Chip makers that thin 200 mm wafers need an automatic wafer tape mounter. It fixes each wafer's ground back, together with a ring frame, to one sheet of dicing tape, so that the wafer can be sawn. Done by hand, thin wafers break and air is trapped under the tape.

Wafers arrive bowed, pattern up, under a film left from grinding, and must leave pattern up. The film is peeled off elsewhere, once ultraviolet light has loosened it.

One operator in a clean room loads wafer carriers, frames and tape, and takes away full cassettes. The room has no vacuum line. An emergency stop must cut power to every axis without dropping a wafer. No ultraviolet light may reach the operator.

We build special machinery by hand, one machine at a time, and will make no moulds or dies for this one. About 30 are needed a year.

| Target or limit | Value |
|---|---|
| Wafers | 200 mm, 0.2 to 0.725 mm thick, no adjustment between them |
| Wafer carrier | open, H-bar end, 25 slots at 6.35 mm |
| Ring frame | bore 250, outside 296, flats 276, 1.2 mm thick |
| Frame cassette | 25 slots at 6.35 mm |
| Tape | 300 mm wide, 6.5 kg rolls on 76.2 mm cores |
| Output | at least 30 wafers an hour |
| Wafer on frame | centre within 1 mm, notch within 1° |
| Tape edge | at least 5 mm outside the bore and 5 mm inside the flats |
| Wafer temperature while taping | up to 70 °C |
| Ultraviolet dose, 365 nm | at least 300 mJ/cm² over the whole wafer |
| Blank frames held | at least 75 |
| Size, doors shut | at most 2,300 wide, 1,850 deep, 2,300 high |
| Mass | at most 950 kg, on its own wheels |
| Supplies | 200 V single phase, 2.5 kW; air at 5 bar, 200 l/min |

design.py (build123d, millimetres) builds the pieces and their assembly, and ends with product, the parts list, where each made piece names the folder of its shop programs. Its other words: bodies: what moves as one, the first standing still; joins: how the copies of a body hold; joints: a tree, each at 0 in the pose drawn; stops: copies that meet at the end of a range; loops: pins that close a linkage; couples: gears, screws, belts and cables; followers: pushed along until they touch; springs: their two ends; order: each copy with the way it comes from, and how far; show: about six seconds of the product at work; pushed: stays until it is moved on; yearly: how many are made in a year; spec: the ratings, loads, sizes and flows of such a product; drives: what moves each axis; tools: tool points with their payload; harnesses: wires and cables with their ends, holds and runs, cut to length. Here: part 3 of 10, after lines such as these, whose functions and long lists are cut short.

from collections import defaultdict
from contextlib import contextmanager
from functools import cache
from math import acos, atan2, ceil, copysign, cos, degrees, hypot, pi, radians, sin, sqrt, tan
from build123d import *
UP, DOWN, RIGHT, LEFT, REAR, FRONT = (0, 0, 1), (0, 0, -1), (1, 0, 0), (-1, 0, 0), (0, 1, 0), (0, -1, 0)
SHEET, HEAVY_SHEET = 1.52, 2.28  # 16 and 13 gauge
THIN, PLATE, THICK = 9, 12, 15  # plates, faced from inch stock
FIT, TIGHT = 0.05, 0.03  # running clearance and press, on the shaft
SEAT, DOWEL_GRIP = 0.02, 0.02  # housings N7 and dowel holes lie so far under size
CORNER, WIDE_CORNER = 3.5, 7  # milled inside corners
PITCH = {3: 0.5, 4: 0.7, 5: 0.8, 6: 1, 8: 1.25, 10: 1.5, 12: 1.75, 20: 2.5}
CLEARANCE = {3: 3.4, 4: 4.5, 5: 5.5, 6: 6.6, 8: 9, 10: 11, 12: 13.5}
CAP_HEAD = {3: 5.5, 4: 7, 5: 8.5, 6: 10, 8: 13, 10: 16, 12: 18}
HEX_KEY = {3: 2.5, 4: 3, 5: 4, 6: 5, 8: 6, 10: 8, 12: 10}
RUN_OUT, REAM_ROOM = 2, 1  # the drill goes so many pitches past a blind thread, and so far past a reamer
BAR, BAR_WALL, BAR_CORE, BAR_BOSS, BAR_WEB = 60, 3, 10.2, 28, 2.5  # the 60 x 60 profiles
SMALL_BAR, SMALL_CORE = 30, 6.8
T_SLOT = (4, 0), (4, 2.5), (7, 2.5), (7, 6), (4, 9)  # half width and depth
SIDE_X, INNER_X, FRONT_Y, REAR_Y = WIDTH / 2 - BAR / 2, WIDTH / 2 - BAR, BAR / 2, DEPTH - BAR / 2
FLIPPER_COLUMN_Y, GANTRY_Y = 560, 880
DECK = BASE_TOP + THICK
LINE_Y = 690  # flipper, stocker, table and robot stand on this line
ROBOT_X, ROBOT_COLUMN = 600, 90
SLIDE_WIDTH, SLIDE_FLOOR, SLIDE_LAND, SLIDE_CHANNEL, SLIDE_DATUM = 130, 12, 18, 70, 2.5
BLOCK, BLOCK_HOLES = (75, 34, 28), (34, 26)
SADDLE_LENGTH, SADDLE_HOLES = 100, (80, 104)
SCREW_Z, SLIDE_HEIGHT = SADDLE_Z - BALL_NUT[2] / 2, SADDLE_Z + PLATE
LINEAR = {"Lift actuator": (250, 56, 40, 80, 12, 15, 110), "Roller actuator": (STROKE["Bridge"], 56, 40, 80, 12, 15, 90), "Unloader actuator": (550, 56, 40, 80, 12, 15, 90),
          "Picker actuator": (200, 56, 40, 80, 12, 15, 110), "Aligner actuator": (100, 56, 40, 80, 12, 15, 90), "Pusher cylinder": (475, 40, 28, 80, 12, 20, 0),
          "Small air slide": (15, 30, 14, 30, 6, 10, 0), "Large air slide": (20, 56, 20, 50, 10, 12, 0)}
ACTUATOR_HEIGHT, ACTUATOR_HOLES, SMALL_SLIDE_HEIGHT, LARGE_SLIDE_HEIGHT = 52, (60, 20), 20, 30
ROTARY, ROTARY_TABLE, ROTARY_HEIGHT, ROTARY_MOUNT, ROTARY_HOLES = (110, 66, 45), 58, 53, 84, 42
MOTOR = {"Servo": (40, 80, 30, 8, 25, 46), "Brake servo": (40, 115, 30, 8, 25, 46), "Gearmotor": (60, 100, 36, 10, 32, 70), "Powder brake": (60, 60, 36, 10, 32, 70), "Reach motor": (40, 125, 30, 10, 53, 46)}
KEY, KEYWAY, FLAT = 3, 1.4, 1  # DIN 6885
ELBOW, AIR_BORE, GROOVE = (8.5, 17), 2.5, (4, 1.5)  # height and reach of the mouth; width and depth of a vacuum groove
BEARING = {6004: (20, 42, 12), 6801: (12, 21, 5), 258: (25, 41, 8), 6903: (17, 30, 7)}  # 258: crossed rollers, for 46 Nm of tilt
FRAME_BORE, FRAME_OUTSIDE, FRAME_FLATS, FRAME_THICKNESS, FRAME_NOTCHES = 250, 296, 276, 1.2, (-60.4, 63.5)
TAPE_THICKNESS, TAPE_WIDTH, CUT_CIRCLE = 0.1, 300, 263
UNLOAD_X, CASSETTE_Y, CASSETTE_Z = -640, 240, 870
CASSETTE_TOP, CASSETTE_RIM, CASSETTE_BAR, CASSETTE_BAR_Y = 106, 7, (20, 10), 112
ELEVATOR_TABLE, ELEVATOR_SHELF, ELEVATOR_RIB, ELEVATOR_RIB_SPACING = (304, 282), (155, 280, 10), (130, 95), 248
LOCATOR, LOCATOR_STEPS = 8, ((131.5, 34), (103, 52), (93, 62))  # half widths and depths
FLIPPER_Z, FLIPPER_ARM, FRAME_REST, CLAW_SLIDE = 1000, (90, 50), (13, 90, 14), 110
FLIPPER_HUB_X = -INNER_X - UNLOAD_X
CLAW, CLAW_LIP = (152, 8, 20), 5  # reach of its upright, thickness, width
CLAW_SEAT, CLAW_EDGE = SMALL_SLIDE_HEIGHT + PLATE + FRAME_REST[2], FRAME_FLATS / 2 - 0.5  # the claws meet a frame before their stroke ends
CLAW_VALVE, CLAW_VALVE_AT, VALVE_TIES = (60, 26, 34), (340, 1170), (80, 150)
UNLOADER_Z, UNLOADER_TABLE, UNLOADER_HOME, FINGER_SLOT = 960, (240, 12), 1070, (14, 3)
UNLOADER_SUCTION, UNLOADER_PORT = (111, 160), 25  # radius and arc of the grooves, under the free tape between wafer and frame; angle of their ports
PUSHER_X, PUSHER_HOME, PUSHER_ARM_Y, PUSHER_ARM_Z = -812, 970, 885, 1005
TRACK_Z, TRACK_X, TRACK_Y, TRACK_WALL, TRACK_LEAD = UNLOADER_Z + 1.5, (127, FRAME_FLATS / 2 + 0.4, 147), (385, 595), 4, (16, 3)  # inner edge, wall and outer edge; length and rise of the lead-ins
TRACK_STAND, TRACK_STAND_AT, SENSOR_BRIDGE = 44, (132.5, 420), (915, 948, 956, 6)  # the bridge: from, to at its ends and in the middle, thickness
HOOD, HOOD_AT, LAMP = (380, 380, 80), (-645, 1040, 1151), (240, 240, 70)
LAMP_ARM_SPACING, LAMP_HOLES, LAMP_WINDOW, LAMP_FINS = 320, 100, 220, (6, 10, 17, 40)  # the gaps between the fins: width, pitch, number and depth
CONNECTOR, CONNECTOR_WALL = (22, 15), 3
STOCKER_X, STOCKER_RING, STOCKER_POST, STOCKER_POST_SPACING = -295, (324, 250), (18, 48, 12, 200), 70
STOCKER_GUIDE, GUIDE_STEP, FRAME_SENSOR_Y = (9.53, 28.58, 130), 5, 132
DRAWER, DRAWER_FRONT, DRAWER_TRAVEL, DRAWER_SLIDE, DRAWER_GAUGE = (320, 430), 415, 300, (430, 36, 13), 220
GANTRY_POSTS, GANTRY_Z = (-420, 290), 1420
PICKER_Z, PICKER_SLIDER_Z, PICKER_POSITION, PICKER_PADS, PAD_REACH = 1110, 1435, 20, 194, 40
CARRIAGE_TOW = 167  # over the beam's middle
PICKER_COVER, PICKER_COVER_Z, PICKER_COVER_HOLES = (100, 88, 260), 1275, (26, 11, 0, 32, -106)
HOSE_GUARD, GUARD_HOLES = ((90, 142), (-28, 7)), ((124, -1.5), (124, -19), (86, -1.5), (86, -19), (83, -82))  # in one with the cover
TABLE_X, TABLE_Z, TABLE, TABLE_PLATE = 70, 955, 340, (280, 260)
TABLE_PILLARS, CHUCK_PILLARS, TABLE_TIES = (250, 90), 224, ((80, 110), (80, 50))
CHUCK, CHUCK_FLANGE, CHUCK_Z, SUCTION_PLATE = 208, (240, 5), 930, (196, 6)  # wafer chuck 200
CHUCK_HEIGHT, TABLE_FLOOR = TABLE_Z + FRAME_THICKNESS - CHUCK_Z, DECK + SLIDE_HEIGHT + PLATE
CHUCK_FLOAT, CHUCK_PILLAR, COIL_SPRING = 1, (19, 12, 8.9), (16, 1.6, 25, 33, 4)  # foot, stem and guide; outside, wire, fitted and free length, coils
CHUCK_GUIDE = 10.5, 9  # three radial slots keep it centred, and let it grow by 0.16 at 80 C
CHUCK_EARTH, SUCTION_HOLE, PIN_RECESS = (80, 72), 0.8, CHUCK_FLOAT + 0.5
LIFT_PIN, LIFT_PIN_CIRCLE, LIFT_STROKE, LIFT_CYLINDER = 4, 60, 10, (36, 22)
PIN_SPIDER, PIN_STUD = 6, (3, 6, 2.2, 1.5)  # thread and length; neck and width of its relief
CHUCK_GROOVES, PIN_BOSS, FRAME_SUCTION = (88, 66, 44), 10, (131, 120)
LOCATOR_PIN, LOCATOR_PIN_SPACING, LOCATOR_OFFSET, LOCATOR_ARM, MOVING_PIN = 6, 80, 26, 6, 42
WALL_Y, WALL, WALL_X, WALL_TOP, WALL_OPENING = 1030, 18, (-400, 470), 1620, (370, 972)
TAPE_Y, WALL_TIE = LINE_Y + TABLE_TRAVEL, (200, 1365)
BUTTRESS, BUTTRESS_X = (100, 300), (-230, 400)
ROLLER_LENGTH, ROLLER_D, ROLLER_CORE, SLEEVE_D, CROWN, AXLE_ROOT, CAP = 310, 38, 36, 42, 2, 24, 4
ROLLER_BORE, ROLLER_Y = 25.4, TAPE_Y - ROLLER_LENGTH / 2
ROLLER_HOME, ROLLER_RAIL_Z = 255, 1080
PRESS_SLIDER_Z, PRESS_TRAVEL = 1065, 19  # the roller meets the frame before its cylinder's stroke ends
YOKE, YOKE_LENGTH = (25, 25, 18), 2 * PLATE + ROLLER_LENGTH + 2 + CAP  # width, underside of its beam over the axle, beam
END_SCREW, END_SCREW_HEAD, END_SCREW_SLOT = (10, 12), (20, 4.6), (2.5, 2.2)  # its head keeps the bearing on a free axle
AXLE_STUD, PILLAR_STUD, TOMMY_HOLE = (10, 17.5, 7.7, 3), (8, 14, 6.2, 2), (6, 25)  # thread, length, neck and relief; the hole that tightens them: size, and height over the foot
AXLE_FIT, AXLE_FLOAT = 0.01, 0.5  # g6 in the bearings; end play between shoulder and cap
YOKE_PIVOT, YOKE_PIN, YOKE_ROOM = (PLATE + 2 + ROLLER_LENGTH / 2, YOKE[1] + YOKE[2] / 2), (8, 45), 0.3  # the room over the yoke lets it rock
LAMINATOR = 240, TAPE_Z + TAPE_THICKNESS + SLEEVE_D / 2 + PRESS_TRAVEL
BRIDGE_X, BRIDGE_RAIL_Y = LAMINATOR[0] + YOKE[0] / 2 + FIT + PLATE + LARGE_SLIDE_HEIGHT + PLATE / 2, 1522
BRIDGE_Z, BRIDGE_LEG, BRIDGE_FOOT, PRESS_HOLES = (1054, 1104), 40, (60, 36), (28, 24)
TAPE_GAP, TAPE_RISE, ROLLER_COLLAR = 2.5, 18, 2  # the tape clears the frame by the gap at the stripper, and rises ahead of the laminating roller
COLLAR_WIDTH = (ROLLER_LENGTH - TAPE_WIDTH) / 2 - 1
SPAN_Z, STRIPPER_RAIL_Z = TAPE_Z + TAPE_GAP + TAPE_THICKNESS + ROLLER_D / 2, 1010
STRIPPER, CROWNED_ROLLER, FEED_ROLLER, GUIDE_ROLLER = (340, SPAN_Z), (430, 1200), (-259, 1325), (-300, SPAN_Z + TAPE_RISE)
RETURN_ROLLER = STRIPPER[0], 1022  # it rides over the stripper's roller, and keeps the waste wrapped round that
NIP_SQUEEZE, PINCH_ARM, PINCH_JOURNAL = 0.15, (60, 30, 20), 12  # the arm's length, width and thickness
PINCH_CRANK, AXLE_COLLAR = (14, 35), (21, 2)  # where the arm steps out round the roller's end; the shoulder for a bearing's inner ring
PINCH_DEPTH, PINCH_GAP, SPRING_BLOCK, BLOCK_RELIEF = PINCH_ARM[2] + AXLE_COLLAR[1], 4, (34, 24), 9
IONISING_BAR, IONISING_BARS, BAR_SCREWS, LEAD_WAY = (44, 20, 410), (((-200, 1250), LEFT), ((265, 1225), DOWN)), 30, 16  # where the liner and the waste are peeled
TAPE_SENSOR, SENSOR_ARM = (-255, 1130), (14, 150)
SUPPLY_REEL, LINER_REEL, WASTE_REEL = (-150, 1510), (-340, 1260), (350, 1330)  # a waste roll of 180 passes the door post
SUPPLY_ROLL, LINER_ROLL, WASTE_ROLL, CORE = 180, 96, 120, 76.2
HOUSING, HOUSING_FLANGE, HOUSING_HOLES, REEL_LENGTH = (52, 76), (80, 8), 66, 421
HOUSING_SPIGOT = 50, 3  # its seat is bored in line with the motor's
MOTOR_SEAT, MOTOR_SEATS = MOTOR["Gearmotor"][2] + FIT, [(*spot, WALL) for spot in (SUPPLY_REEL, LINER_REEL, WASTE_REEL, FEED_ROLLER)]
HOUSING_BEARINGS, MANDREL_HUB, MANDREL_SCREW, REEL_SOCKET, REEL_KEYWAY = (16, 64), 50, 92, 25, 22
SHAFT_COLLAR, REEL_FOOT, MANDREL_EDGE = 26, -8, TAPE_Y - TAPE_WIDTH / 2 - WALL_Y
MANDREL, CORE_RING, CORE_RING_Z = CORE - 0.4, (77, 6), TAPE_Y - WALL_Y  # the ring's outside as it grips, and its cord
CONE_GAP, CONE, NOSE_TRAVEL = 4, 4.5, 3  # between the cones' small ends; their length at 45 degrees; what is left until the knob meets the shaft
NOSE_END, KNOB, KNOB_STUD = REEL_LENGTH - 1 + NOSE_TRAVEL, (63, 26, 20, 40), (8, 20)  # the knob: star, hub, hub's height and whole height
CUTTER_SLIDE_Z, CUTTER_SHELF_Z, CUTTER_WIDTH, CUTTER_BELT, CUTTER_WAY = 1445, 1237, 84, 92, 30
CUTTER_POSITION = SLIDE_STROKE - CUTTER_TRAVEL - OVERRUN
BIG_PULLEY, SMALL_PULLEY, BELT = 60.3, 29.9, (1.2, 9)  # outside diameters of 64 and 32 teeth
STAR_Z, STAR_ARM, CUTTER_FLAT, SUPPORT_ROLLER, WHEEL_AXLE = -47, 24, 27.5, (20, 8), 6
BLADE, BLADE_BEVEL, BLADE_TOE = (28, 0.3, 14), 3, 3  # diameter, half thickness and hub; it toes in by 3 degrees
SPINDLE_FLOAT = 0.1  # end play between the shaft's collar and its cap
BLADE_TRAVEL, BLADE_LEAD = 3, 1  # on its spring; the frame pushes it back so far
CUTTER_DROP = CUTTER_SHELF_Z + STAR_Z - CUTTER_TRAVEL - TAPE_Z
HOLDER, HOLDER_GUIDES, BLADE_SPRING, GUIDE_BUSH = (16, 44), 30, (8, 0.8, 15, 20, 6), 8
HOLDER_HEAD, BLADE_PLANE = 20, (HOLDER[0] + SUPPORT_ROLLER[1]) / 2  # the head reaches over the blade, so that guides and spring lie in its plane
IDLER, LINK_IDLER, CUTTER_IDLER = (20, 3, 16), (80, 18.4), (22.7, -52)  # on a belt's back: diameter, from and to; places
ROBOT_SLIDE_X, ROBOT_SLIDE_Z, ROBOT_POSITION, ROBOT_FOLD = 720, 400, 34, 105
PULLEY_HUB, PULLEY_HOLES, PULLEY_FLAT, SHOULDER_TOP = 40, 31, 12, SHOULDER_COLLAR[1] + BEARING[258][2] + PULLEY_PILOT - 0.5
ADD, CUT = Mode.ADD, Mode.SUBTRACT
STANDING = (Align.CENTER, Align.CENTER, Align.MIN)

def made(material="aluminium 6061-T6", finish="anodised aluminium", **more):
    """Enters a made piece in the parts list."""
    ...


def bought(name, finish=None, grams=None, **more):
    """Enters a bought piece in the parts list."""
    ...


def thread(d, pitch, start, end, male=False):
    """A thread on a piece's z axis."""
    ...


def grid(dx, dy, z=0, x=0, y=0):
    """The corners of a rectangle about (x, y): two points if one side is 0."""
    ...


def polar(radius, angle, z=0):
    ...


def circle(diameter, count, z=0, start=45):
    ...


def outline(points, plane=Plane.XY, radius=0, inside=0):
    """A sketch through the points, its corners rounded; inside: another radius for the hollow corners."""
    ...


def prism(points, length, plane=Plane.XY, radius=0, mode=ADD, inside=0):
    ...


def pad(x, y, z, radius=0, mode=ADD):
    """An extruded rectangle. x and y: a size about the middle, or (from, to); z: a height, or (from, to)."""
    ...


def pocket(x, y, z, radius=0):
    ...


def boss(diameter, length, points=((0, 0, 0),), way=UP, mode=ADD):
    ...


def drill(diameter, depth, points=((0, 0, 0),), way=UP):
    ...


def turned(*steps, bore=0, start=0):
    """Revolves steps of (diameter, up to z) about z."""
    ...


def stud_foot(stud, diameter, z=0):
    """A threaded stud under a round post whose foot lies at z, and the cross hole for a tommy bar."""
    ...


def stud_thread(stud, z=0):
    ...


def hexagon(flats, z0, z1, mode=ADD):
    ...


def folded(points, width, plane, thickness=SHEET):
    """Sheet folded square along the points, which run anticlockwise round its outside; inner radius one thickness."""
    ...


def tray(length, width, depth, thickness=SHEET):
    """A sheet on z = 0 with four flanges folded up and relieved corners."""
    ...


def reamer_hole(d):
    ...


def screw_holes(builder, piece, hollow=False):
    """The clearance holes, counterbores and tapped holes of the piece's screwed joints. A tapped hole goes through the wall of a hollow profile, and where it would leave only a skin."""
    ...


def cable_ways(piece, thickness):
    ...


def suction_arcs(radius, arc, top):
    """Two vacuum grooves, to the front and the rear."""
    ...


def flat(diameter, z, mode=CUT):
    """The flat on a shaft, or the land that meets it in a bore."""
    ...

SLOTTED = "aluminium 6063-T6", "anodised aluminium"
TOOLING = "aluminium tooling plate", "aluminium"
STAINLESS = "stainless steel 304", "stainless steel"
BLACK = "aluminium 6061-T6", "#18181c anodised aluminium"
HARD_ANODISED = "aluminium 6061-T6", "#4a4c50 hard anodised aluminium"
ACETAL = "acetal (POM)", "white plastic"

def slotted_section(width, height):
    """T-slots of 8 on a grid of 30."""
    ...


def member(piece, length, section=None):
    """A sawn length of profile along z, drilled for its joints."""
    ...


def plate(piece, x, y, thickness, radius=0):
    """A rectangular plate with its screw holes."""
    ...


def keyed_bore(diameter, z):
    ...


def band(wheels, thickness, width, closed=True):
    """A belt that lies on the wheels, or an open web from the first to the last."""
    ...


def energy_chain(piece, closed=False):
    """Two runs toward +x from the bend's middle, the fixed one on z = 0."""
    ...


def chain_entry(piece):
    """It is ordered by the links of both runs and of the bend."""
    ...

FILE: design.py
@made()
def make_elevator_shelf():
    return plate("Elevator shelf", (0, ELEVATOR_SHELF[0]), *ELEVATOR_SHELF[1:], 3)


@made(finish="aluminium")
def make_elevator_table():
    return plate("Elevator table", *ELEVATOR_TABLE, PLATE, 2)


@made(*ACETAL)
def make_front_locator():
    with BuildPart() as p:
        starts = (0, *(depth for _, depth in LOCATOR_STEPS))
        side = [(half, y) for (half, depth), start in zip(LOCATOR_STEPS, starts) for y in (start, depth)]
        prism(side + [(-x, y) for x, y in reversed(side)], LOCATOR, radius=2)
        screw_holes(p, "Front locator")
    return p.part


@made(*ACETAL)
def make_rear_locator():
    return plate("Rear locator", 180, (-12, CASSETTE_BAR_Y - CASSETTE_BAR[0] / 2 - 0.3), LOCATOR, 2)


# ---------------------------------------------------------------- Flipper, unloader, pusher and lamp


@made()
def make_flipper_plate():
    return plate("Flipper plate", ROTARY[0], 54, THICK, 3)


@made()
def make_flipper_hub():
    with BuildPart() as p:
        turned((ROTARY_TABLE, PLATE))
        screw_holes(p, "Flipper hub")
    return p.part


@made()
def make_flipper_arm():
    with BuildPart() as p:
        root, (wide, narrow) = FLIPPER_HUB_X + PLATE, FLIPPER_ARM
        prism([(root, -narrow / 2), (root + 10, -narrow / 2), (root + 10, CLAW[2] / 2 + 2), (2 - CLAW[0], CLAW[2] / 2 + 2), (2 - CLAW[0], -wide / 2),
               (CLAW[0] - 2, -wide / 2), (CLAW[0] - 2, wide / 2), (root, wide / 2)], PLATE, radius=CORNER)
        pocket(130, 50, PLATE, 10)
        screw_holes(p, "Flipper arm")
    return p.part


@made(*ACETAL)
def make_frame_rest():
    return plate("Frame rest", *FRAME_REST, 2)


@made()
def make_claw():
    with BuildPart() as p:
        reach, wall, width = CLAW
        side = [(CLAW_SLIDE - 15, 0), (CLAW_SLIDE - 15, -6), (reach + wall, -6), (reach + wall, CLAW_SEAT), (reach, CLAW_SEAT + 6), (CLAW_EDGE - CLAW_LIP, CLAW_SEAT + 6),
                (CLAW_EDGE - CLAW_LIP, CLAW_SEAT - 4), (reach, CLAW_SEAT - 4), (reach, 0)]
        prism(side, width, Plane.XZ.offset(-width / 2), inside=CORNER)
        pocket((0, CLAW_EDGE), width, (CLAW_SEAT - 4, CLAW_SEAT + FRAME_THICKNESS + 0.3))
        screw_holes(p, "Claw")
    return p.part


VALVE_REACH = FLIPPER_COLUMN_Y - CLAW_VALVE_AT[0]


@made()
def make_valve_bracket():
    return plate("Valve bracket", (-CLAW_VALVE[0] / 2, VALVE_REACH + BAR / 2 - 2), 36, 6, 3)


@bought("solenoid valve 5/2, 24 V 0.4 W, on a base with two speed controllers", "#c8ccd0 plastic", 120)
def make_claw_valve():
    with BuildPart() as p:
        length, width, height = CLAW_VALVE
        pad(*CLAW_VALVE, 2)
        pad(16, (-width / 2, 50), (height, height + 15), 1)
        boss(18, 22, [(-12, width / 2, height / 2)], REAR)
        boss(18, 5, [(-length / 2, 0, height / 2)], LEFT)
        drill(12, 12, [(-length / 2 - 5, 0, height / 2)], RIGHT)
        boss(9, 16, grid(24, 0, height / 2, y=-width / 2), FRONT)
        screw_holes(p, "Claw valve")
    return p.part


@made()
def make_unloader_plate():
    return plate("Unloader plate", *ROTARY[:2], THIN, 3)


UNLOADER_NECK = UNLOADER_Z - UNLOADER_TABLE[1] - DECK - ACTUATOR_HEIGHT - THIN - ROTARY_HEIGHT


@made(*BLACK)
def make_unloader_neck():
    with BuildPart() as p:
        turned((ROTARY_TABLE, UNLOADER_NECK))
        screw_holes(p, "Unloader neck")
    return p.part


@made()
def make_unloader_table():
    with BuildPart() as p:
        diameter, top = UNLOADER_TABLE
        turned(UNLOADER_TABLE)
        chamfer(p.edges().sort_by(Axis.Z)[-1], 1)
        pocket(diameter, FINGER_SLOT[0], (top - FINGER_SLOT[1], top))  # the pusher's finger runs here
        suction_arcs(*UNLOADER_SUCTION, top)
        screw_holes(p, "Unloader table")
    return p.part


@made()
def make_pusher_foot():
    return plate("Pusher foot", 80, 40, THIN, 3)


PUSHER_FOOT_Z = DECK + LINEAR["Pusher cylinder"][2] + LINEAR["Pusher cylinder"][4] + THIN


@made()
def make_pusher_post():
    with BuildPart() as p:
        reach, height = PUSHER_HOME - PUSHER_ARM_Y, PUSHER_ARM_Z + 15 - PUSHER_FOOT_Z
        prism([(-22, 0), (22, 0), (22, 40), (reach, height - 35), (reach, height), (reach - 40, height), (-22, 60)], THICK, inside=WIDE_CORNER)
        screw_holes(p, "Pusher post")
    return p.part


@made()
def make_pusher_arm():
    with BuildPart() as p:
        reach = UNLOAD_X - PUSHER_X
        prism([(-THICK / 2, -15), (reach - 15, -15), (reach - 15, -25), (reach + 15, -25), (reach + 15, 40), (reach - 15, 40), (reach - 15, 15), (-THICK / 2, 15)], PLATE, radius=CORNER)
        screw_holes(p, "Pusher arm")
    return p.part


@made(*ACETAL)
def make_pusher_finger():
    with BuildPart() as p:
        tip = PUSHER_ARM_Z + 15 - UNLOADER_Z - LINEAR["Small air slide"][0] + 1.5
        prism([(-12, -13), (12, -13), (24, -5), (tip, -5), (tip, 5), (24, 5), (12, 13), (-12, 13)], 6, inside=WIDE_CORNER)
        screw_holes(p, "Pusher finger")
    return p.part


@made(*HARD_ANODISED)
def make_track_rail():
    """Its ledge lies on z = 0. Both ends have lead-ins, so it serves either side."""
    (inner, wall, outer), end, (lead, rise) = TRACK_X, (TRACK_Y[1] - TRACK_Y[0]) / 2, TRACK_LEAD
    ledge, guide = [(end, -PLATE), (end, -rise), (end - lead, 0)], [(outer, end - 1.5 * lead), (wall + rise, end - 1.5 * lead), (wall, end - 2.5 * lead)]
    with BuildPart() as p:
        prism(ledge + [(-y, z) for y, z in ledge[::-1]], outer - inner, Plane.YZ.offset(inner))
        prism(guide + [(x, -y) for x, y in guide[::-1]], TRACK_WALL)
        screw_holes(p, "Track rail")
    return p.part


@made()
def make_track_stand():
    return plate("Track stand", (0, TRACK_Z - PLATE - DECK), TRACK_STAND, PLATE)


@made()
def make_sensor_bridge():
    (low, ends, middle, thickness), half = SENSOR_BRIDGE, TRACK_X[2]
    with BuildPart() as p:
        prism([(-half, low), (half, low), (half, ends), (100, ends), (85, middle), (-85, middle), (-100, ends), (-half, ends)], thickness, radius=2, inside=WIDE_CORNER)
        screw_holes(p, "Sensor bridge")
    return p.part


@made("stainless steel 304", "chrome")
def make_lamp_hood():
    with BuildPart() as p:
        tray(*HOOD)
        screw_holes(p, "Lamp hood")
    return p.part


@bought("UV LED flood lamp 365 nm, 200 V 120 W, 36 W of light at 60 degrees, with heat sink and driver", "aluminium", 2600)
def make_ultraviolet_lamp():
    """About 30 mW/cm2 on the wafer, 120 below: 400 mJ/cm2 in 13 s"""
    gap, pitch, count, depth = LAMP_FINS
    with BuildPart() as p:
        pad(*LAMP, 4)
        with GridLocations(pitch, 0, count, 1):
            Box(gap, LAMP[1], depth, align=STANDING, mode=CUT)
        pocket(LAMP_WINDOW, LAMP_WINDOW, (LAMP[2] - 2, LAMP[2]), 4)
        screw_holes(p, "Ultraviolet lamp")
    return p.part


@made(*SLOTTED)
def make_lamp_arm():
    return member("Lamp arm", HOOD[1] + 4, slotted_section(BAR, SMALL_BAR))


@made(*SLOTTED)
def make_lamp_beam():
    return member("Lamp beam", GANTRY_POSTS[0] - BAR / 2 + INNER_X, slotted_section(BAR, SMALL_BAR))


@bought("angle connector for 60 profile, slot 8, with two M5 screws and hammer nuts", "aluminium", 35)
def make_beam_connector():
    (long, short), wall = CONNECTOR, CONNECTOR_WALL
    with BuildPart() as p:
        prism([(0, 0), (long, 0), (long, wall), (wall, wall), (wall, short), (0, short)], BAR, Plane.XZ.offset(-BAR / 2))
        screws = grid(0, SMALL_BAR, 0, (long + wall) / 2)
        boss(2 * T_SLOT[0][0], T_SLOT[1][1] + 3, screws, DOWN)
        boss(CAP_HEAD[5], wall + 5, screws)
        with BuildSketch(Plane.XY.offset(wall + 5)), Locations(*screws):
            RegularPolygon(HEX_KEY[5] / 2, 6, major_radius=False)
        extrude(amount=-2.5, mode=CUT)
    return p.part


# ---------------------------------------------------------------- Stocker, gantry and picker


GANTRY_POST = GANTRY_Z - BAR / 2 - DECK


@made(*SLOTTED)
def make_gantry_post():
    return member("Gantry post", GANTRY_POST, slotted_section(BAR, BAR))


@made(*SLOTTED)
def make_gantry_beam():
    return member("Gantry beam", GANTRY_POSTS[1] + BAR / 2 + INNER_X, slotted_section(BAR, BAR))


@bought("ball drawer slide 430, travel 300, with detent", "zinc steel", 300)
def make_drawer_slide_track():
    with BuildPart() as p:
        length, width, _ = DRAWER_SLIDE
        pad((0, length), width, 10)
        pocket((0, length), width - 6 + 2 * FIT, (5 - FIT, 8 + FIT))
        pocket((0, length), width - 14 + 2 * FIT, (5, 10))
        pocket((length - 30 - DRAWER_TRAVEL, length - 10), (7, 13), (2, 5))
        screw_holes(p, "Drawer slide track")
    return p.part


@bought("ball drawer slide 430, travel 300, with detent", "zinc steel", 250)
def make_drawer_slide_runner():
    with BuildPart() as p:
        length, width, height = DRAWER_SLIDE
        pad((0, length), width - 6, (5, 8))
        pad((0, length), width - 14, (5, height))
        pad((length - 30, length - 10), (7.5, 12.5), (2.5, 5))
        drill(9, height, grid(length - 80, 0, x=length / 2))
        screw_holes(p, "Drawer slide runner")
    return p.part


@made()
def make_drawer_plate():
    with BuildPart() as p:
        pad(DRAWER[0], (DRAWER_FRONT - LINE_Y, DRAWER_FRONT + DRAWER[1] - LINE_Y), THIN, 5)
        pocket(160, 200, THIN, 15)
        screw_holes(p, "Drawer plate")
    return p.part


@bought("bow handle 100 x 45, rod 10", "chrome", 90)
def make_drawer_handle():
    with BuildPart() as p:
        with BuildLine(Plane.XZ) as bow:
            FilletPolyline((-50, 0), (-50, 45), (50, 45), (50, 0), radius=15)
        with BuildSketch(Plane((-50, 0, 0))):
            Circle(5)
        sweep(path=bow.line)
        screw_holes(p, "Drawer handle")
    return p.part


STOCKER_POSTS = grid(FRAME_FLATS + STOCKER_POST[2] + 1, STOCKER_POST_SPACING)
STOCKER_GUIDES = [Rot(0, 0, 45 + 90 * k) * Pos((FRAME_OUTSIDE + 1 + STOCKER_GUIDE[0]) / 2, 0, THICK - GUIDE_STEP) for k in range(4)]


@made("stainless steel 303", "stainless steel")
def make_stocker_post():
    with BuildPart() as p:
        turned(STOCKER_POST[:2], (STOCKER_POST[2] - FIT, STOCKER_POST[3]))
        chamfer(p.edges().sort_by(Axis.Z)[-1], 2)
        screw_holes(p, "Stocker post")
    return p.part


@made(*BLACK)
def make_stocker_ring():
    with BuildPart() as p:
        turned((STOCKER_RING[0], THICK), bore=STOCKER_RING[1])
        with Locations(*STOCKER_GUIDES), Locations((10, 0)):
            Box(STOCKER_GUIDE[0] + 20, STOCKER_RING[0] / 2, GUIDE_STEP, align=STANDING, mode=CUT)
        screw_holes(p, "Stocker ring")
    return p.part


@made()
def make_stocker_guide():
    return plate("Stocker guide", *STOCKER_GUIDE)


@made(finish="white paint")
def make_picker_back():
    return plate("Picker back", SLIDE_WIDTH, (-CARRIAGE_TOW - 10, GANTRY_Z - PICKER_Z - 30), PLATE, 4)


@made("aluminium 5052-H32", "white paint")
def make_picker_cover():
    with BuildPart() as p:
        width, depth, height = PICKER_COVER
        folded([(0, depth), (0, 0), (width, 0)], height, Plane.XZ, SHEET)
        pad(*HOSE_GUARD, SHEET, 2)
        drill(CLEARANCE[4], SHEET, [*grid(*PICKER_COVER_HOLES), *[(*spot, 0) for spot in GUARD_HOLES]])
        screw_holes(p, "Picker cover")
    return p.part


@made()
def make_picker_hanger():
    return plate("Picker hanger", (-40, PICKER_SLIDER_Z - PICKER_Z - THIN), 70, PLATE)


@made()
def make_picker_plate():
    with BuildPart() as p:
        with BuildSketch():
            for angle in (45, -45):
                SlotCenterToCenter(PICKER_PADS * sqrt(2), 20, rotation=angle)
            Circle(60)
        extrude(amount=THIN)
        fillet(p.edges().filter_by(Axis.Z).filter_by(lambda edge: hypot(edge.center().X, edge.center().Y) < 61), WIDE_CORNER)
        screw_holes(p, "Picker plate")
    return p.part


@bought("suction pad 10 with spring buffer M10", "chrome", 36, threads=[thread(10, 1.5, -12, 22, True)])
def make_suction_stem():
    with BuildPart() as p:
        turned((6, -12), (10, 22), (6, 40), (10, 52), start=8 - PAD_REACH)
        hexagon(14, THIN, THIN + 4)
        revolve(outline([(r, z - PAD_REACH) for r, z in ((1, 8), (1, 3), (4, 0), (5, 0), (3.5, 4), (3.5, 8))], Plane.XZ), Axis.Z)
    return p.part


@bought(*chain_entry("Picker chain"))
def make_picker_chain():
    return energy_chain("Picker chain")


# ---------------------------------------------------------------- Mounting table

PEEK = "PEEK", "#b8a888 plastic"
LIFT_PINS = circle(LIFT_PIN_CIRCLE, 3, start=90)


def pillar(piece, diameter, length):
    with BuildPart() as p:
        turned((diameter, length))
        screw_holes(p, piece)
    return p.part


@made()
def make_table_plate():
    return plate("Table plate", *TABLE_PLATE, PLATE, 20)


@made()
def make_table_pillar():
    return pillar("Table pillar", 20, TABLE_Z - THICK - TABLE_FLOOR)


@made(*PEEK)
def make_chuck_pillar():
    """The chuck's flange slides on its tip, between the stem's shoulder and the stop screw."""
    (foot, stem, guide), under = CHUCK_PILLAR, CHUCK_Z - TABLE_FLOOR
    with BuildPart() as p:
        turned((foot, under - COIL_SPRING[2]), (stem, under - CHUCK_FLOAT), (guide, under + CHUCK_FLANGE[1]))
        screw_holes(p, "Chuck pillar")
    return p.part


@made(*STAINLESS)
def make_coil_spring():
    return spring_tube(*COIL_SPRING)


def spring_tube(outside, wire, fitted, *_):
    with BuildPart() as p:
        turned((outside, fitted), bore=outside - 2 * wire)
    return p.part


@bought("button screw M5 x 10 with captive washer 15", "stainless steel", 3.5, threads=[thread(5, 0.8, 0, -9, True)])
def make_stop_screw():
    with BuildPart() as p:
        turned((5, 0), (15, 1.2), (9.5, 3.9), start=-9)
        fillet(p.edges().sort_by(Axis.Z)[-1], 2)
        hexagon(3, 1.9, 4, CUT)
    return p.part


@made(*HARD_ANODISED)
def make_frame_table():
    with BuildPart() as p:
        pad(TABLE, TABLE, THICK, 8)
        drill(CHUCK + 4, THICK)
        stroke = LINEAR["Small air slide"][0]
        with BuildSketch(), Locations(polar((FRAME_OUTSIDE + LOCATOR_PIN + stroke) / 2, -45)):
            SlotCenterToCenter(stroke + 2, LOCATOR_PIN + 2, rotation=-45)
        extrude(amount=THICK, mode=CUT)
        suction_arcs(*FRAME_SUCTION, THICK)
        screw_holes(p, "Frame table")
    return p.part


@made(*HARD_ANODISED)
def make_chuck_body():
    with BuildPart() as p:
        seat = CHUCK_HEIGHT - SUCTION_PLATE[1]
        turned(CHUCK_FLANGE, (CHUCK, CHUCK_HEIGHT))
        drill(*SUCTION_PLATE, [(0, 0, seat)])
        boss(PIN_BOSS, CHUCK_HEIGHT, LIFT_PINS)  # they keep the pins' holes out of the vacuum
        with BuildSketch(Plane.XY.offset(seat)):
            for radius in CHUCK_GROOVES:
                Circle(radius + GROOVE[0] / 2)
                Circle(radius - GROOVE[0] / 2, mode=CUT)
            Rectangle(2 * CHUCK_GROOVES[0], GROOVE[0])
        extrude(amount=-GROOVE[1], mode=CUT)
        with BuildSketch(), PolarLocations(CHUCK_PILLARS / 2, 3, 90):
            SlotOverall(*CHUCK_GUIDE)
        extrude(amount=CHUCK_FLANGE[1], mode=CUT)
        screw_holes(p, "Chuck body")
    return p.part


SUCTION_HOLES = [point for radius in CHUCK_GROOVES for point in circle(2 * radius, 24, start=0)]


@made(*HARD_ANODISED)
def make_suction_plate():
    """Drilled over the body's grooves, and of the body's alloy, so that the heated chuck stays flat."""
    with BuildPart() as p:
        boss(SUCTION_PLATE[0] - 0.2, SUCTION_PLATE[1])
        drill(PIN_BOSS + 1, SUCTION_PLATE[1], LIFT_PINS)
        drill(SUCTION_HOLE, SUCTION_PLATE[1], SUCTION_HOLES)
    return p.part


@bought("silicone heating mat 200 V 300 W with sensor and thermal fuse", "#b04828 rubber", 70)
def make_chuck_heater():
    with BuildPart() as p:
        turned((190, 2), bore=100)
    return p.part


@bought("compact air cylinder, bore 16, stroke 10, non-rotating, with two reed switches", "aluminium", 60)
def make_lift_cylinder_case():
    with BuildPart() as p:
        pad(LIFT_CYLINDER[0], *LIFT_CYLINDER, 3)
        drill(16 + FIT, LIFT_STROKE + 4, [(0, 0, 3)])
        hexagon(9 + FIT, 3, LIFT_CYLINDER[1], CUT)
        screw_holes(p, "Lift cylinder case")
    return p.part


@bought("compact air cylinder, bore 16, stroke 10, non-rotating, with two reed switches", "steel", 15)
def make_lift_cylinder_rod():
    with BuildPart() as p:
        boss(16, 4, [(0, 0, 3)])
        hexagon(9, 3, LIFT_CYLINDER[1] + 2)
        screw_holes(p, "Lift cylinder rod")
    return p.part

@made()
def make_pin_spider():
    with BuildPart() as p:
        turned((LIFT_PIN_CIRCLE + 10, PIN_SPIDER))
        screw_holes(p, "Pin spider")
    return p.part


@made(*PEEK, threads=[thread(PIN_STUD[0], PITCH[PIN_STUD[0]], -PIN_STUD[3], -PIN_STUD[1], True)])
def make_lift_pin():
    with BuildPart() as p:
        stud, reach, neck, relief = PIN_STUD
        turned((stud, -relief), (neck, 0), (LIFT_PIN, CHUCK_Z + CHUCK_HEIGHT - PIN_RECESS - TABLE_FLOOR - LIFT_CYLINDER[1] - 2 - PIN_SPIDER), start=-reach)
        ends = p.edges().filter_by(GeomType.CIRCLE).sort_by(Axis.Z)
        chamfer([ends[0], ends[-1]], 0.4)
    return p.part


@bought("ISO2338 6x16")
def make_fixed_pin():
    with BuildPart() as p:
        boss(LOCATOR_PIN, 16)
    return p.part


@made("stainless steel 420", "stainless steel")
def make_moving_pin():
    with BuildPart() as p:
        turned((LOCATOR_PIN + TIGHT, LOCATOR_ARM), (LOCATOR_PIN, MOVING_PIN))
        chamfer(p.edges().sort_by(Axis.Z)[-1], 0.5)
    return p.part


@made()
def make_locator_arm():
    with BuildPart() as p:
        pad(28, (-10, LOCATOR_OFFSET + 8), LOCATOR_ARM, 3)
        screw_holes(p, "Locator arm")
    return p.part


# ---------------------------------------------------------------- Tape unit


@made(*TOOLING)
def make_tape_wall():
    with BuildPart() as p:
        pad(WALL_X, (DECK, WALL_TOP), WALL)
        pocket((TABLE_X - WALL_OPENING[0] / 2, TABLE_X + WALL_OPENING[0] / 2), (DECK - 20, WALL_OPENING[1]), WALL, 11)
        drill(MOTOR_SEAT, WALL, MOTOR_SEATS, DOWN)
        cable_ways("Tape wall", WALL)
        screw_holes(p, "Tape wall")
    return p.part


@made()
def make_buttress():
    with BuildPart() as p:
        prism([(0, 0), (BUTTRESS[0], 0), (BUTTRESS[0], 20), (BUTTRESS[0] - 28, 20), (25, BUTTRESS[1]), (0, BUTTRESS[1])], THICK, Plane.XY.offset(-THICK / 2), 3.5)
        screw_holes(p, "Buttress")
    return p.part


def roller_axle(piece, root, stud=None):
    """Its bearing shoulder lies at z = 0, its foot at -root."""
    with BuildPart() as p:
        turned(*[(AXLE_ROOT, -AXLE_COLLAR[1])][:root > AXLE_COLLAR[1]], (AXLE_COLLAR[0], 0), (BEARING[6903][0] - AXLE_FIT, ROLLER_LENGTH), start=-root)
        chamfer(p.edges().sort_by(Axis.Z)[-1], 0.5)
        if stud:
            stud_foot(stud, AXLE_ROOT, -root)
            chamfer(p.edges().sort_by(Axis.Z)[0], 1)
        screw_holes(p, piece)
    return p.part


def track_roller():
    """A barrel with a collar beside each edge of the tape."""
    collar = ROLLER_D + 2 * ROLLER_COLLAR
    with BuildPart() as p:
        turned((collar, COLLAR_WIDTH), (ROLLER_D, ROLLER_LENGTH - COLLAR_WIDTH), (collar, ROLLER_LENGTH))
        roller_bore()
    return p.part


def roller_bore(grip=SEAT / 2):
    _, seat, width = BEARING[6903]
    drill(ROLLER_BORE, ROLLER_LENGTH)
    drill(seat - grip, width)
    drill(seat - grip, width + AXLE_FLOAT, [(0, 0, ROLLER_LENGTH)], DOWN)


@made(*STAINLESS, threads=stud_thread(AXLE_STUD, WALL_Y - ROLLER_Y))
def make_guide_axle():
    return roller_axle("Guide axle", ROLLER_Y - WALL_Y, AXLE_STUD)


@made(*STAINLESS)
def make_stripper_axle():
    return roller_axle("Stripper axle", ROLLER_Y - WALL_Y - ACTUATOR_HEIGHT - PLATE)


@made(*STAINLESS)
def make_laminating_axle():
    return roller_axle("Laminating axle", AXLE_COLLAR[1])


@bought("ionising bar 24 V 5 W, 410 long, with built-in high voltage", "#c8c8c0 plastic", 380)
def make_ionising_bar():
    height, _, length = IONISING_BAR
    with BuildPart() as p:
        pad(*IONISING_BAR, 3)
        emitters = [(height / 2, 0, length - 25 - 50 * k) for k in range(6)]
        boss(12, 5, emitters, RIGHT)
        drill(7, 5, emitters, RIGHT)
        boss(1, 3, emitters, RIGHT)
        screw_holes(p, "Ionising bar")
    return p.part


@made()
def make_sensor_arm():
    return plate("Sensor arm", (0, SENSOR_ARM[1]), SENSOR_ARM[0], PLATE)


@made(*HARD_ANODISED)
def make_guide_roller():
    return track_roller()


@made(finish="#3c4038 paint")
def make_return_roller():
    """The waste's adhesive runs on its PTFE release coat."""
    return track_roller()


@made(*HARD_ANODISED)
def make_feed_roller():
    with BuildPart() as p:
        turned((SHAFT_COLLAR, HOUSING[1] + 4), (ROLLER_D, REEL_LENGTH), bore=BEARING[6004][0], start=HOUSING[1])
        screw_holes(p, "Feed roller")
    return p.part


@made(*HARD_ANODISED)
def make_pinch_arm():
    """One at each end of the pinch roller, with a spring of its own. Its x runs from the pivot to the roller, its z toward the other arm."""
    (length, width, thickness), (start, end), (collar, rise) = PINCH_ARM, PINCH_CRANK, AXLE_COLLAR
    with BuildPart() as p:
        pad((-width / 2, end), width, thickness)
        pad((start, end), width, (-rise, 0))
        pad((start, length + width / 2), width, (-PINCH_DEPTH, -rise))
        boss(collar, rise, [(length, 0, -rise)])
        screw_holes(p, "Pinch arm")
    return p.part


@made(*STAINLESS)
def make_pinch_axle():
    """Pressed into the inner arm and free in the outer one, so that each end of the roller settles by itself."""
    with BuildPart() as p:
        turned((PINCH_JOURNAL + TIGHT, 0), (BEARING[6903][0] - AXLE_FIT, ROLLER_LENGTH - 2 * FIT), (PINCH_JOURNAL - FIT, ROLLER_LENGTH + PLATE - 2 * FIT), start=-PLATE)
        ends = p.edges().filter_by(GeomType.CIRCLE).sort_by(Axis.Z)
        chamfer([ends[0], ends[-1]], 0.5)
        with Locations(at(0, 0, -PLATE), at(0, 0, ROLLER_LENGTH + PLATE - 2 * FIT, DOWN)):
            Cone(1.5, 0, 2.6, align=STANDING, mode=CUT)  # centres for grinding
    return p.part


@made()
def make_spring_block():
    """It seats both springs, and is relieved along the roller."""
    (width, height), length = SPRING_BLOCK, ROLLER_Y + ROLLER_LENGTH + PINCH_DEPTH - WALL_Y
    with BuildPart() as p:
        pad(width, height, length)
        pocket((width / 2 - BLOCK_RELIEF, width / 2), height, (ROLLER_Y - WALL_Y - 1, length - PINCH_DEPTH + 1))
        screw_holes(p, "Spring block")
    return p.part


@made(*ACETAL)
def make_crowned_roller():
    with BuildPart() as p:
        with BuildSketch(Plane.XZ):
            with BuildLine():
                Polyline((ROLLER_D / 2, 0), (0, 0), (0, ROLLER_LENGTH), (ROLLER_D / 2, ROLLER_LENGTH))
                ThreePointArc((ROLLER_D / 2, 0), (ROLLER_D / 2 + CROWN, ROLLER_LENGTH / 2), (ROLLER_D / 2, ROLLER_LENGTH))
            make_face()
        revolve(axis=Axis.Z)
        roller_bore(4 * SEAT)
    return p.part


@made(*STAINLESS)
def make_laminating_core():
    with BuildPart() as p:
        turned((ROLLER_CORE, ROLLER_LENGTH))
        roller_bore()
    return p.part


@made("silicone", "#3a5c8c rubber")
def make_laminating_sleeve():
    with BuildPart() as p:
        turned((SLEEVE_D, ROLLER_LENGTH), bore=ROLLER_CORE + FIT)
    return p.part


@bought("pan screw with large head DIN 921 M10 x 12", "stainless steel", 17, threads=[thread(END_SCREW[0], PITCH[END_SCREW[0]], 0, -END_SCREW[1], True)])
def make_end_screw():
    (head, height), (width, depth) = END_SCREW_HEAD, END_SCREW_SLOT
    with BuildPart() as p:
        turned((END_SCREW[0], 0), END_SCREW_HEAD, start=-END_SCREW[1])
        fillet(p.edges().sort_by(Axis.Z)[-1], 1)
        pocket(head, width, (height - depth, height))
    return p.part


@made(*STAINLESS)
def make_spindle_cap():
    """Its wide face suits a spindle's bearing, its narrow one a roller's."""
    with BuildPart() as p:
        turned((SHAFT_COLLAR, CAP - 1), (AXLE_COLLAR[0], CAP))
        screw_holes(p, "Spindle cap")
    return p.part


@made()
def make_stripper_plate():
    return plate("Stripper plate", 76, (-27, STRIPPER_RAIL_Z - SPAN_Z + 13), PLATE, 3)


@made()
def make_press_plate():
    edge = ROLLER_HOME - BRIDGE_X - THIN
    with BuildPart() as p:
        prism([(edge, -27), (38, -27), (38, 27), (-22, 27), (-22, 56), (-38, 56), (edge, 27)], THIN, radius=3, inside=WIDE_CORNER)
        screw_holes(p, "Press plate")
    return p.part


BRIDGE_ENDS = WALL_Y + ACTUATOR_HEIGHT + THIN - TAPE_Y, BRIDGE_RAIL_Y - PLATE / 2 - TAPE_Y
LEG_Z = DECK + BLOCK[2] + THIN


@made()
def make_roller_bridge():
    (front, rear), (low, top) = BRIDGE_ENDS, (z - PRESS_SLIDER_Z for z in BRIDGE_Z)
    with BuildPart() as p:
        prism([(front, low), (-80, low), (-30, -60), (30, -60), (80, low), (rear, low), (rear, top), (front, top)], PLATE, inside=WIDE_CORNER)
        screw_holes(p, "Roller bridge")
    return p.part


@made()
def make_bridge_leg():
    return plate("Bridge leg", (0, BRIDGE_Z[1] - LEG_Z), BRIDGE_LEG, PLATE)


@made()
def make_bridge_foot():
    return plate("Bridge foot", *BRIDGE_FOOT, THIN, 3)


@made()
def make_roller_yoke():
    with BuildPart() as p:
        (width, under, beam), inside = YOKE, YOKE_LENGTH - PLATE
        prism([(0, -13), (PLATE, -13), (PLATE, under), (inside, under), (inside, -13), (YOKE_LENGTH, -13), (YOKE_LENGTH, under + beam), (0, under + beam)], width, Plane.XY.offset(-width / 2), CORNER, inside=WIDE_CORNER)
        screw_holes(p, "Roller yoke")
    return p.part


CLEVIS_SLOT, CLEVIS_WIDTH = YOKE[0] + 2 * FIT, LINEAR["Large air slide"][1]


@made()
def make_yoke_hanger():
    """A clevis that carries the yoke over the tape's middle, so that the roller levels itself on the frame."""
    _, under, beam = YOKE
    with BuildPart() as p:
        pad(CLEVIS_WIDTH, (under - 2, PRESS_SLIDER_Z + 25 - LAMINATOR[1]), (-CLEVIS_SLOT - THIN, PLATE))
        pocket(CLEVIS_WIDTH, (0, under + beam + YOKE_ROOM), (-CLEVIS_SLOT, 0))
        screw_holes(p, "Yoke hanger")
    return p.part


@bought("dowel pin ISO 8734 8 x 45", "steel", 18)
def make_yoke_pin():
    with BuildPart() as p:
        boss(*YOKE_PIN)
        chamfer(p.edges().filter_by(GeomType.CIRCLE), 0.6)
    return p.part


@made()
def make_spindle_housing():
    with BuildPart() as p:
        spigot, depth = HOUSING_SPIGOT
        turned((spigot - SEAT, 0), HOUSING_FLANGE, HOUSING, bore=37, start=-depth)
        _, seat, width = BEARING[6004]
        drill(seat - SEAT, depth + HOUSING_BEARINGS[0] + width, [(0, 0, -depth)])
        drill(seat - SEAT, width, [(0, 0, HOUSING_BEARINGS[1])])
        screw_holes(p, "Spindle housing")
    return p.part


@made(*STAINLESS)
def make_reel_shaft():
    with BuildPart() as p:
        turned((SHAFT_COLLAR, HOUSING_BEARINGS[0]), (BEARING[6004][0], HOUSING[1]), (BEARING[6004][0] - FIT, REEL_LENGTH - 1), start=REEL_FOOT)
        drill(MOTOR["Gearmotor"][3], REEL_SOCKET, [(0, 0, REEL_FOOT)])
        drill(reamer_hole(MOTOR["Gearmotor"][3]), REEL_SOCKET + REAM_ROOM, [(0, 0, REEL_FOOT)])
        with BuildSketch(Plane.YZ), Locations((0, REEL_FOOT)):
            SlotCenterToCenter(2 * REEL_KEYWAY, KEY, rotation=90)
        extrude(amount=SHAFT_COLLAR / 2, mode=CUT)
        flat(BEARING[6004][0] - FIT, (MANDREL_SCREW - 8, MANDREL_SCREW + 8))
        screw_holes(p, "Reel shaft")
    return p.part


@made(*ACETAL)
def make_mandrel():
    with BuildPart() as p:
        turned((SHAFT_COLLAR, HOUSING[1] + 4), (MANDREL_HUB, MANDREL_EDGE - 6), (100, MANDREL_EDGE), (MANDREL, CORE_RING_Z - CONE_GAP / 2), bore=BEARING[6004][0], start=HOUSING[1])
        chamfer(p.edges().group_by(Axis.Z)[-1].sort_by(SortBy.RADIUS)[-1], CONE)
        screw_holes(p, "Mandrel")
    return p.part


@made(*ACETAL)
def make_mandrel_nose():
    with BuildPart() as p:
        turned((MANDREL, NOSE_END), bore=BEARING[6004][0], start=CORE_RING_Z + CONE_GAP / 2)
        chamfer(p.edges().filter_by(GeomType.CIRCLE).group_by(SortBy.RADIUS)[-1], CONE)
    return p.part


@bought("star knob DIN 6336 63 with stud M8 x 20", "black plastic", 60, threads=[thread(KNOB_STUD[0], 1.25, 0, -KNOB_STUD[1], True)])
def make_star_knob():
    star, hub, neck, height = KNOB
    with BuildPart() as p:
        turned((KNOB_STUD[0], 0), (hub, neck), (star, height), start=-KNOB_STUD[1])
        chamfer(p.edges().filter_by(GeomType.CIRCLE).group_by(SortBy.RADIUS)[-1], 3)
        drill(18, height, circle(star + 8, 7))
    return p.part


@bought("O-ring 62 x 6", "black rubber", 7, material="rubber NBR")
def make_core_ring():
    outside, cord = CORE_RING
    with BuildPart() as p:
        Torus((outside - cord) / 2, cord / 2)
    return p.part


SPAN_ENDS = [(*tuple(Vector(end) + (Vector(other) - end).normalized())[:2], ROLLER_D / 2) for end, other in ((GUIDE_ROLLER, STRIPPER), (STRIPPER, GUIDE_ROLLER))]
SPAN_SLOPE = round(degrees(atan2(TAPE_RISE, STRIPPER[0] - GUIDE_ROLLER[0])), 2)


def tape_roll(reel, diameter, before=(), after=()):
    """A roll with the web that comes to it, or leaves it, over rollers (x, z, radius)."""
    path = [(x - reel[0], z - reel[1], radius) for x, z, radius in (*before, (*reel, diameter / 2 - 1), *after)]
    with BuildPart() as p:
        turned((diameter, TAPE_WIDTH), bore=CORE)
        add(band(path, TAPE_THICKNESS, TAPE_WIDTH, False))
    return p.part


@bought("dicing tape 300 x 100 m on a 3 inch core", "#7fa6d0 plastic", 6500, prop=True)
def make_supply_roll():
    return tape_roll(SUPPLY_REEL, SUPPLY_ROLL, after=[(*FEED_ROLLER, -ROLLER_D / 2), (*GUIDE_ROLLER, ROLLER_D / 2), SPAN_ENDS[0]])


@bought("wound liner on a 3 inch core", "white plastic", 800, prop=True)
def make_liner_roll():
    return tape_roll(LINER_REEL, LINER_ROLL, [(*FEED_ROLLER, -ROLLER_D / 2)])


@bought("wound waste tape on a 3 inch core", "#7fa6d0 plastic", 1200, prop=True)
def make_waste_roll():
    return tape_roll(WASTE_REEL, WASTE_ROLL, [SPAN_ENDS[1], (*STRIPPER, ROLLER_D / 2), (*RETURN_ROLLER, -ROLLER_D / 2), (*CROWNED_ROLLER, ROLLER_D / 2 + CROWN)])


@bought("dicing tape 300 wide, its span over the table", "#7fa6d0 plastic", 25, material="PVC", prop=True, flexible=True)
def make_tape_web():
    return band(SPAN_ENDS, TAPE_THICKNESS, TAPE_WIDTH, False)


# ---------------------------------------------------------------- Cutter

CUTTER_REACH, CUTTER_RISE = TAPE_Y - WALL_Y - SLIDE_HEIGHT - PLATE, CUTTER_SLIDE_Z - CUTTER_POSITION - SADDLE_LENGTH / 2 - CUTTER_SHELF_Z


@made()
def make_cutter_back():
    return plate("Cutter back", (-SADDLE_LENGTH / 2, CUTTER_RISE), SLIDE_WIDTH, PLATE, 3)


@made()
def make_cutter_cheek():
    with BuildPart() as p:
        prism([(0, 0), (CUTTER_REACH - 45, 0), (CUTTER_REACH - 45, 25), (30, CUTTER_RISE + 20), (0, CUTTER_RISE + 20)], PLATE, Plane.XY.offset(-PLATE / 2))
        screw_holes(p, "Cutter cheek")
    return p.part


@made()
def make_cutter_shelf():
    with BuildPart() as p:
        pad(CUTTER_WIDTH + 6, (-CUTTER_REACH, 45), PLATE, 6)
        drill(CUTTER_WAY, PLATE)
        drill(MOTOR["Gearmotor"][2] + 1, PLATE, [(0, -CUTTER_BELT, 0)])
        screw_holes(p, "Cutter shelf")
    return p.part


@made(*STAINLESS)
def make_cutter_shaft():
    """Its top stands proud of the upper bearing: the cap is tightened onto the shaft, and the balls carry only the head's weight."""
    with BuildPart() as p:
        turned((BEARING[6004][0] - FIT, STAR_Z + PLATE + 20), (SHAFT_COLLAR, HOUSING_BEARINGS[0]), (BEARING[6004][0], HOUSING[1] + SPINDLE_FLOAT), start=STAR_Z + 0.5)
        flat(BEARING[6004][0] - FIT, (STAR_Z, STAR_Z + 0.5 + CUTTER_FLAT))
        screw_holes(p, "Cutter shaft")
    return p.part


@bought("flanged timing pulley 3 mm pitch, 64 teeth, bore 20 with flat", "aluminium", 125)
def make_cutter_pulley():
    with BuildPart() as p:
        turned((BIG_PULLEY, 6), *flanged(BIG_PULLEY, 6), (PULLEY_HUB, 20), bore=BEARING[6004][0])
        flat(BEARING[6004][0], (0, 15), ADD)
        screw_holes(p, "Cutter pulley")
    return p.part


@bought("flanged timing pulley 3 mm pitch, 32 teeth, bore 10, keyed", "aluminium", 30)
def make_motor_pulley():
    with BuildPart() as p:
        turned((SMALL_PULLEY, 3), *flanged(SMALL_PULLEY, 3))
        keyed_bore(MOTOR["Gearmotor"][3] - TIGHT / 2, (0, 16))
    return p.part


@bought("timing belt 3 mm pitch, 9 x 333", "black rubber", 8, material="rubber CR")
def make_cutter_belt():
    return band([(0, 0, BIG_PULLEY / 2), (0, -CUTTER_BELT, SMALL_PULLEY / 2), (*CUTTER_IDLER, -IDLER[0] / 2)], *BELT)


STAR_ANGLES, POST_RADIUS = (30, 150, 270), CUT_CIRCLE / 2 - SUPPORT_ROLLER[1] / 2 - HOLDER[0] / 2
BLADE_PLACE = Rot(0, 0, 90) * Pos(CUT_CIRCLE / 2, 0) * Rot(0, 0, BLADE_TOE) * Pos(POST_RADIUS - CUT_CIRCLE / 2, 0)


@made()
def make_cutter_star():
    with BuildPart() as p:
        with BuildSketch() as star:
            Circle(35)
            with Locations(*[Rot(0, 0, angle) for angle in STAR_ANGLES]):
                Rectangle(POST_RADIUS + HOLDER[0] / 2, STAR_ARM, align=(Align.MIN, Align.CENTER))
            Rectangle(HOLDER[1] + 4, POST_RADIUS + BLADE_PLANE + HOLDER[0] / 2 + 2, align=(Align.CENTER, Align.MIN))
            fillet(star.vertices(), CORNER)
        extrude(amount=PLATE)
        drill(BEARING[6004][0], PLATE)
        screw_holes(p, "Cutter star")
    return p.part


@made()
def make_roller_post():
    return plate("Roller post", HOLDER[0], 20, CUTTER_DROP - 3)


@bought("silicone-tyred roller 20 x 8, bushed bore 6", "#3a5c8c rubber", 4, material="silicone")
def make_support_roller():
    with BuildPart() as p:
        turned((SUPPORT_ROLLER[0], SUPPORT_ROLLER[1] - 0.1), bore=WHEEL_AXLE + FIT, start=0.1)
        chamfer(p.edges().filter_by(GeomType.CIRCLE).group_by(SortBy.RADIUS)[-1], 1)
    return p.part


@made("tool steel D2", "steel")
def make_disc_blade():
    with BuildPart() as p:
        middle, (diameter, disc, hub) = SUPPORT_ROLLER[1] / 2, BLADE
        half = [((WHEEL_AXLE + FIT) / 2, middle - 0.1), (hub / 2, middle - 0.1), (hub / 2, disc), (diameter / 2 - BLADE_BEVEL, disc)]
        revolve(outline([(r, middle - z) for r, z in half] + [(diameter / 2, middle)] + [(r, middle + z) for r, z in reversed(half)], Plane.XZ), Axis.Z)
    return p.part


@made()
def make_blade_holder():
    (thickness, width), length = HOLDER, CUTTER_DROP - BLADE_TRAVEL - 4
    half, tip = thickness / 2, BLADE_PLANE + thickness / 2
    with BuildPart() as p:
        prism([(-half, 0), (tip, 0), (tip, HOLDER_HEAD), (half, HOLDER_HEAD), (half, length), (-half, length)], width, Plane.XZ.offset(-width / 2))
        drill(BLADE_SPRING[0] + 0.5, BLADE_SPRING[2] - BLADE_TRAVEL, [(BLADE_PLANE, 0, 0)])
        screw_holes(p, "Blade holder")
    return p.part


@made(*STAINLESS)
def make_blade_spring():
    return spring_tube(*BLADE_SPRING)


@bought("dry polymer plain bearing 6 x 8 x 12", "#d8c878 plastic", 0.4, material="acetal (POM)")
def make_guide_bush():
    with BuildPart() as p:
        turned((GUIDE_BUSH + TIGHT, PLATE), bore=WHEEL_AXLE + FIT)
    return p.part


TENSIONER = "belt idler 20 on an eccentric hub, 1.5 throw, sealed bearing"


@bought(TENSIONER, "steel", 10)
def make_idler_hub():
    _, low, top = IDLER
    with BuildPart() as p:
        turned((14, low - FIT), (11, top + FIT), (14, top + 1))
        screw_holes(p, "Idler hub")
    return p.part


@bought(TENSIONER, "steel", 20)
def make_idler_ring():
    diameter, low, top = IDLER
    with BuildPart() as p:
        turned((diameter, top), bore=11 + FIT, start=low)
    return p.part


def shoulder_screw(shoulder):
    with BuildPart() as p:
        turned((5, 0), (WHEEL_AXLE, shoulder), (10, shoulder + 4.5), start=-9)
        hexagon(3, shoulder + 2, shoulder + 5, CUT)
    return p.part


@bought("shoulder screw ISO 7379 6 x 8, M5", "steel", 5, threads=[thread(5, 0.8, 0, -9, True)])
def make_axle_screw():
    return shoulder_screw(SUPPORT_ROLLER[1])


@bought("shoulder screw ISO 7379 6 x 15, M5", "steel", 7, threads=[thread(5, 0.8, 0, -9, True)])
def make_guide_screw():
    return shoulder_screw(PLATE + BLADE_TRAVEL)


# ---------------------------------------------------------------- Robot and wafer carrier

WHITE = "aluminium 6061-T6", "white paint"
ROBOT_OVERHANG = ROBOT_SLIDE_X - SLIDE_HEIGHT - PLATE - ROBOT_X
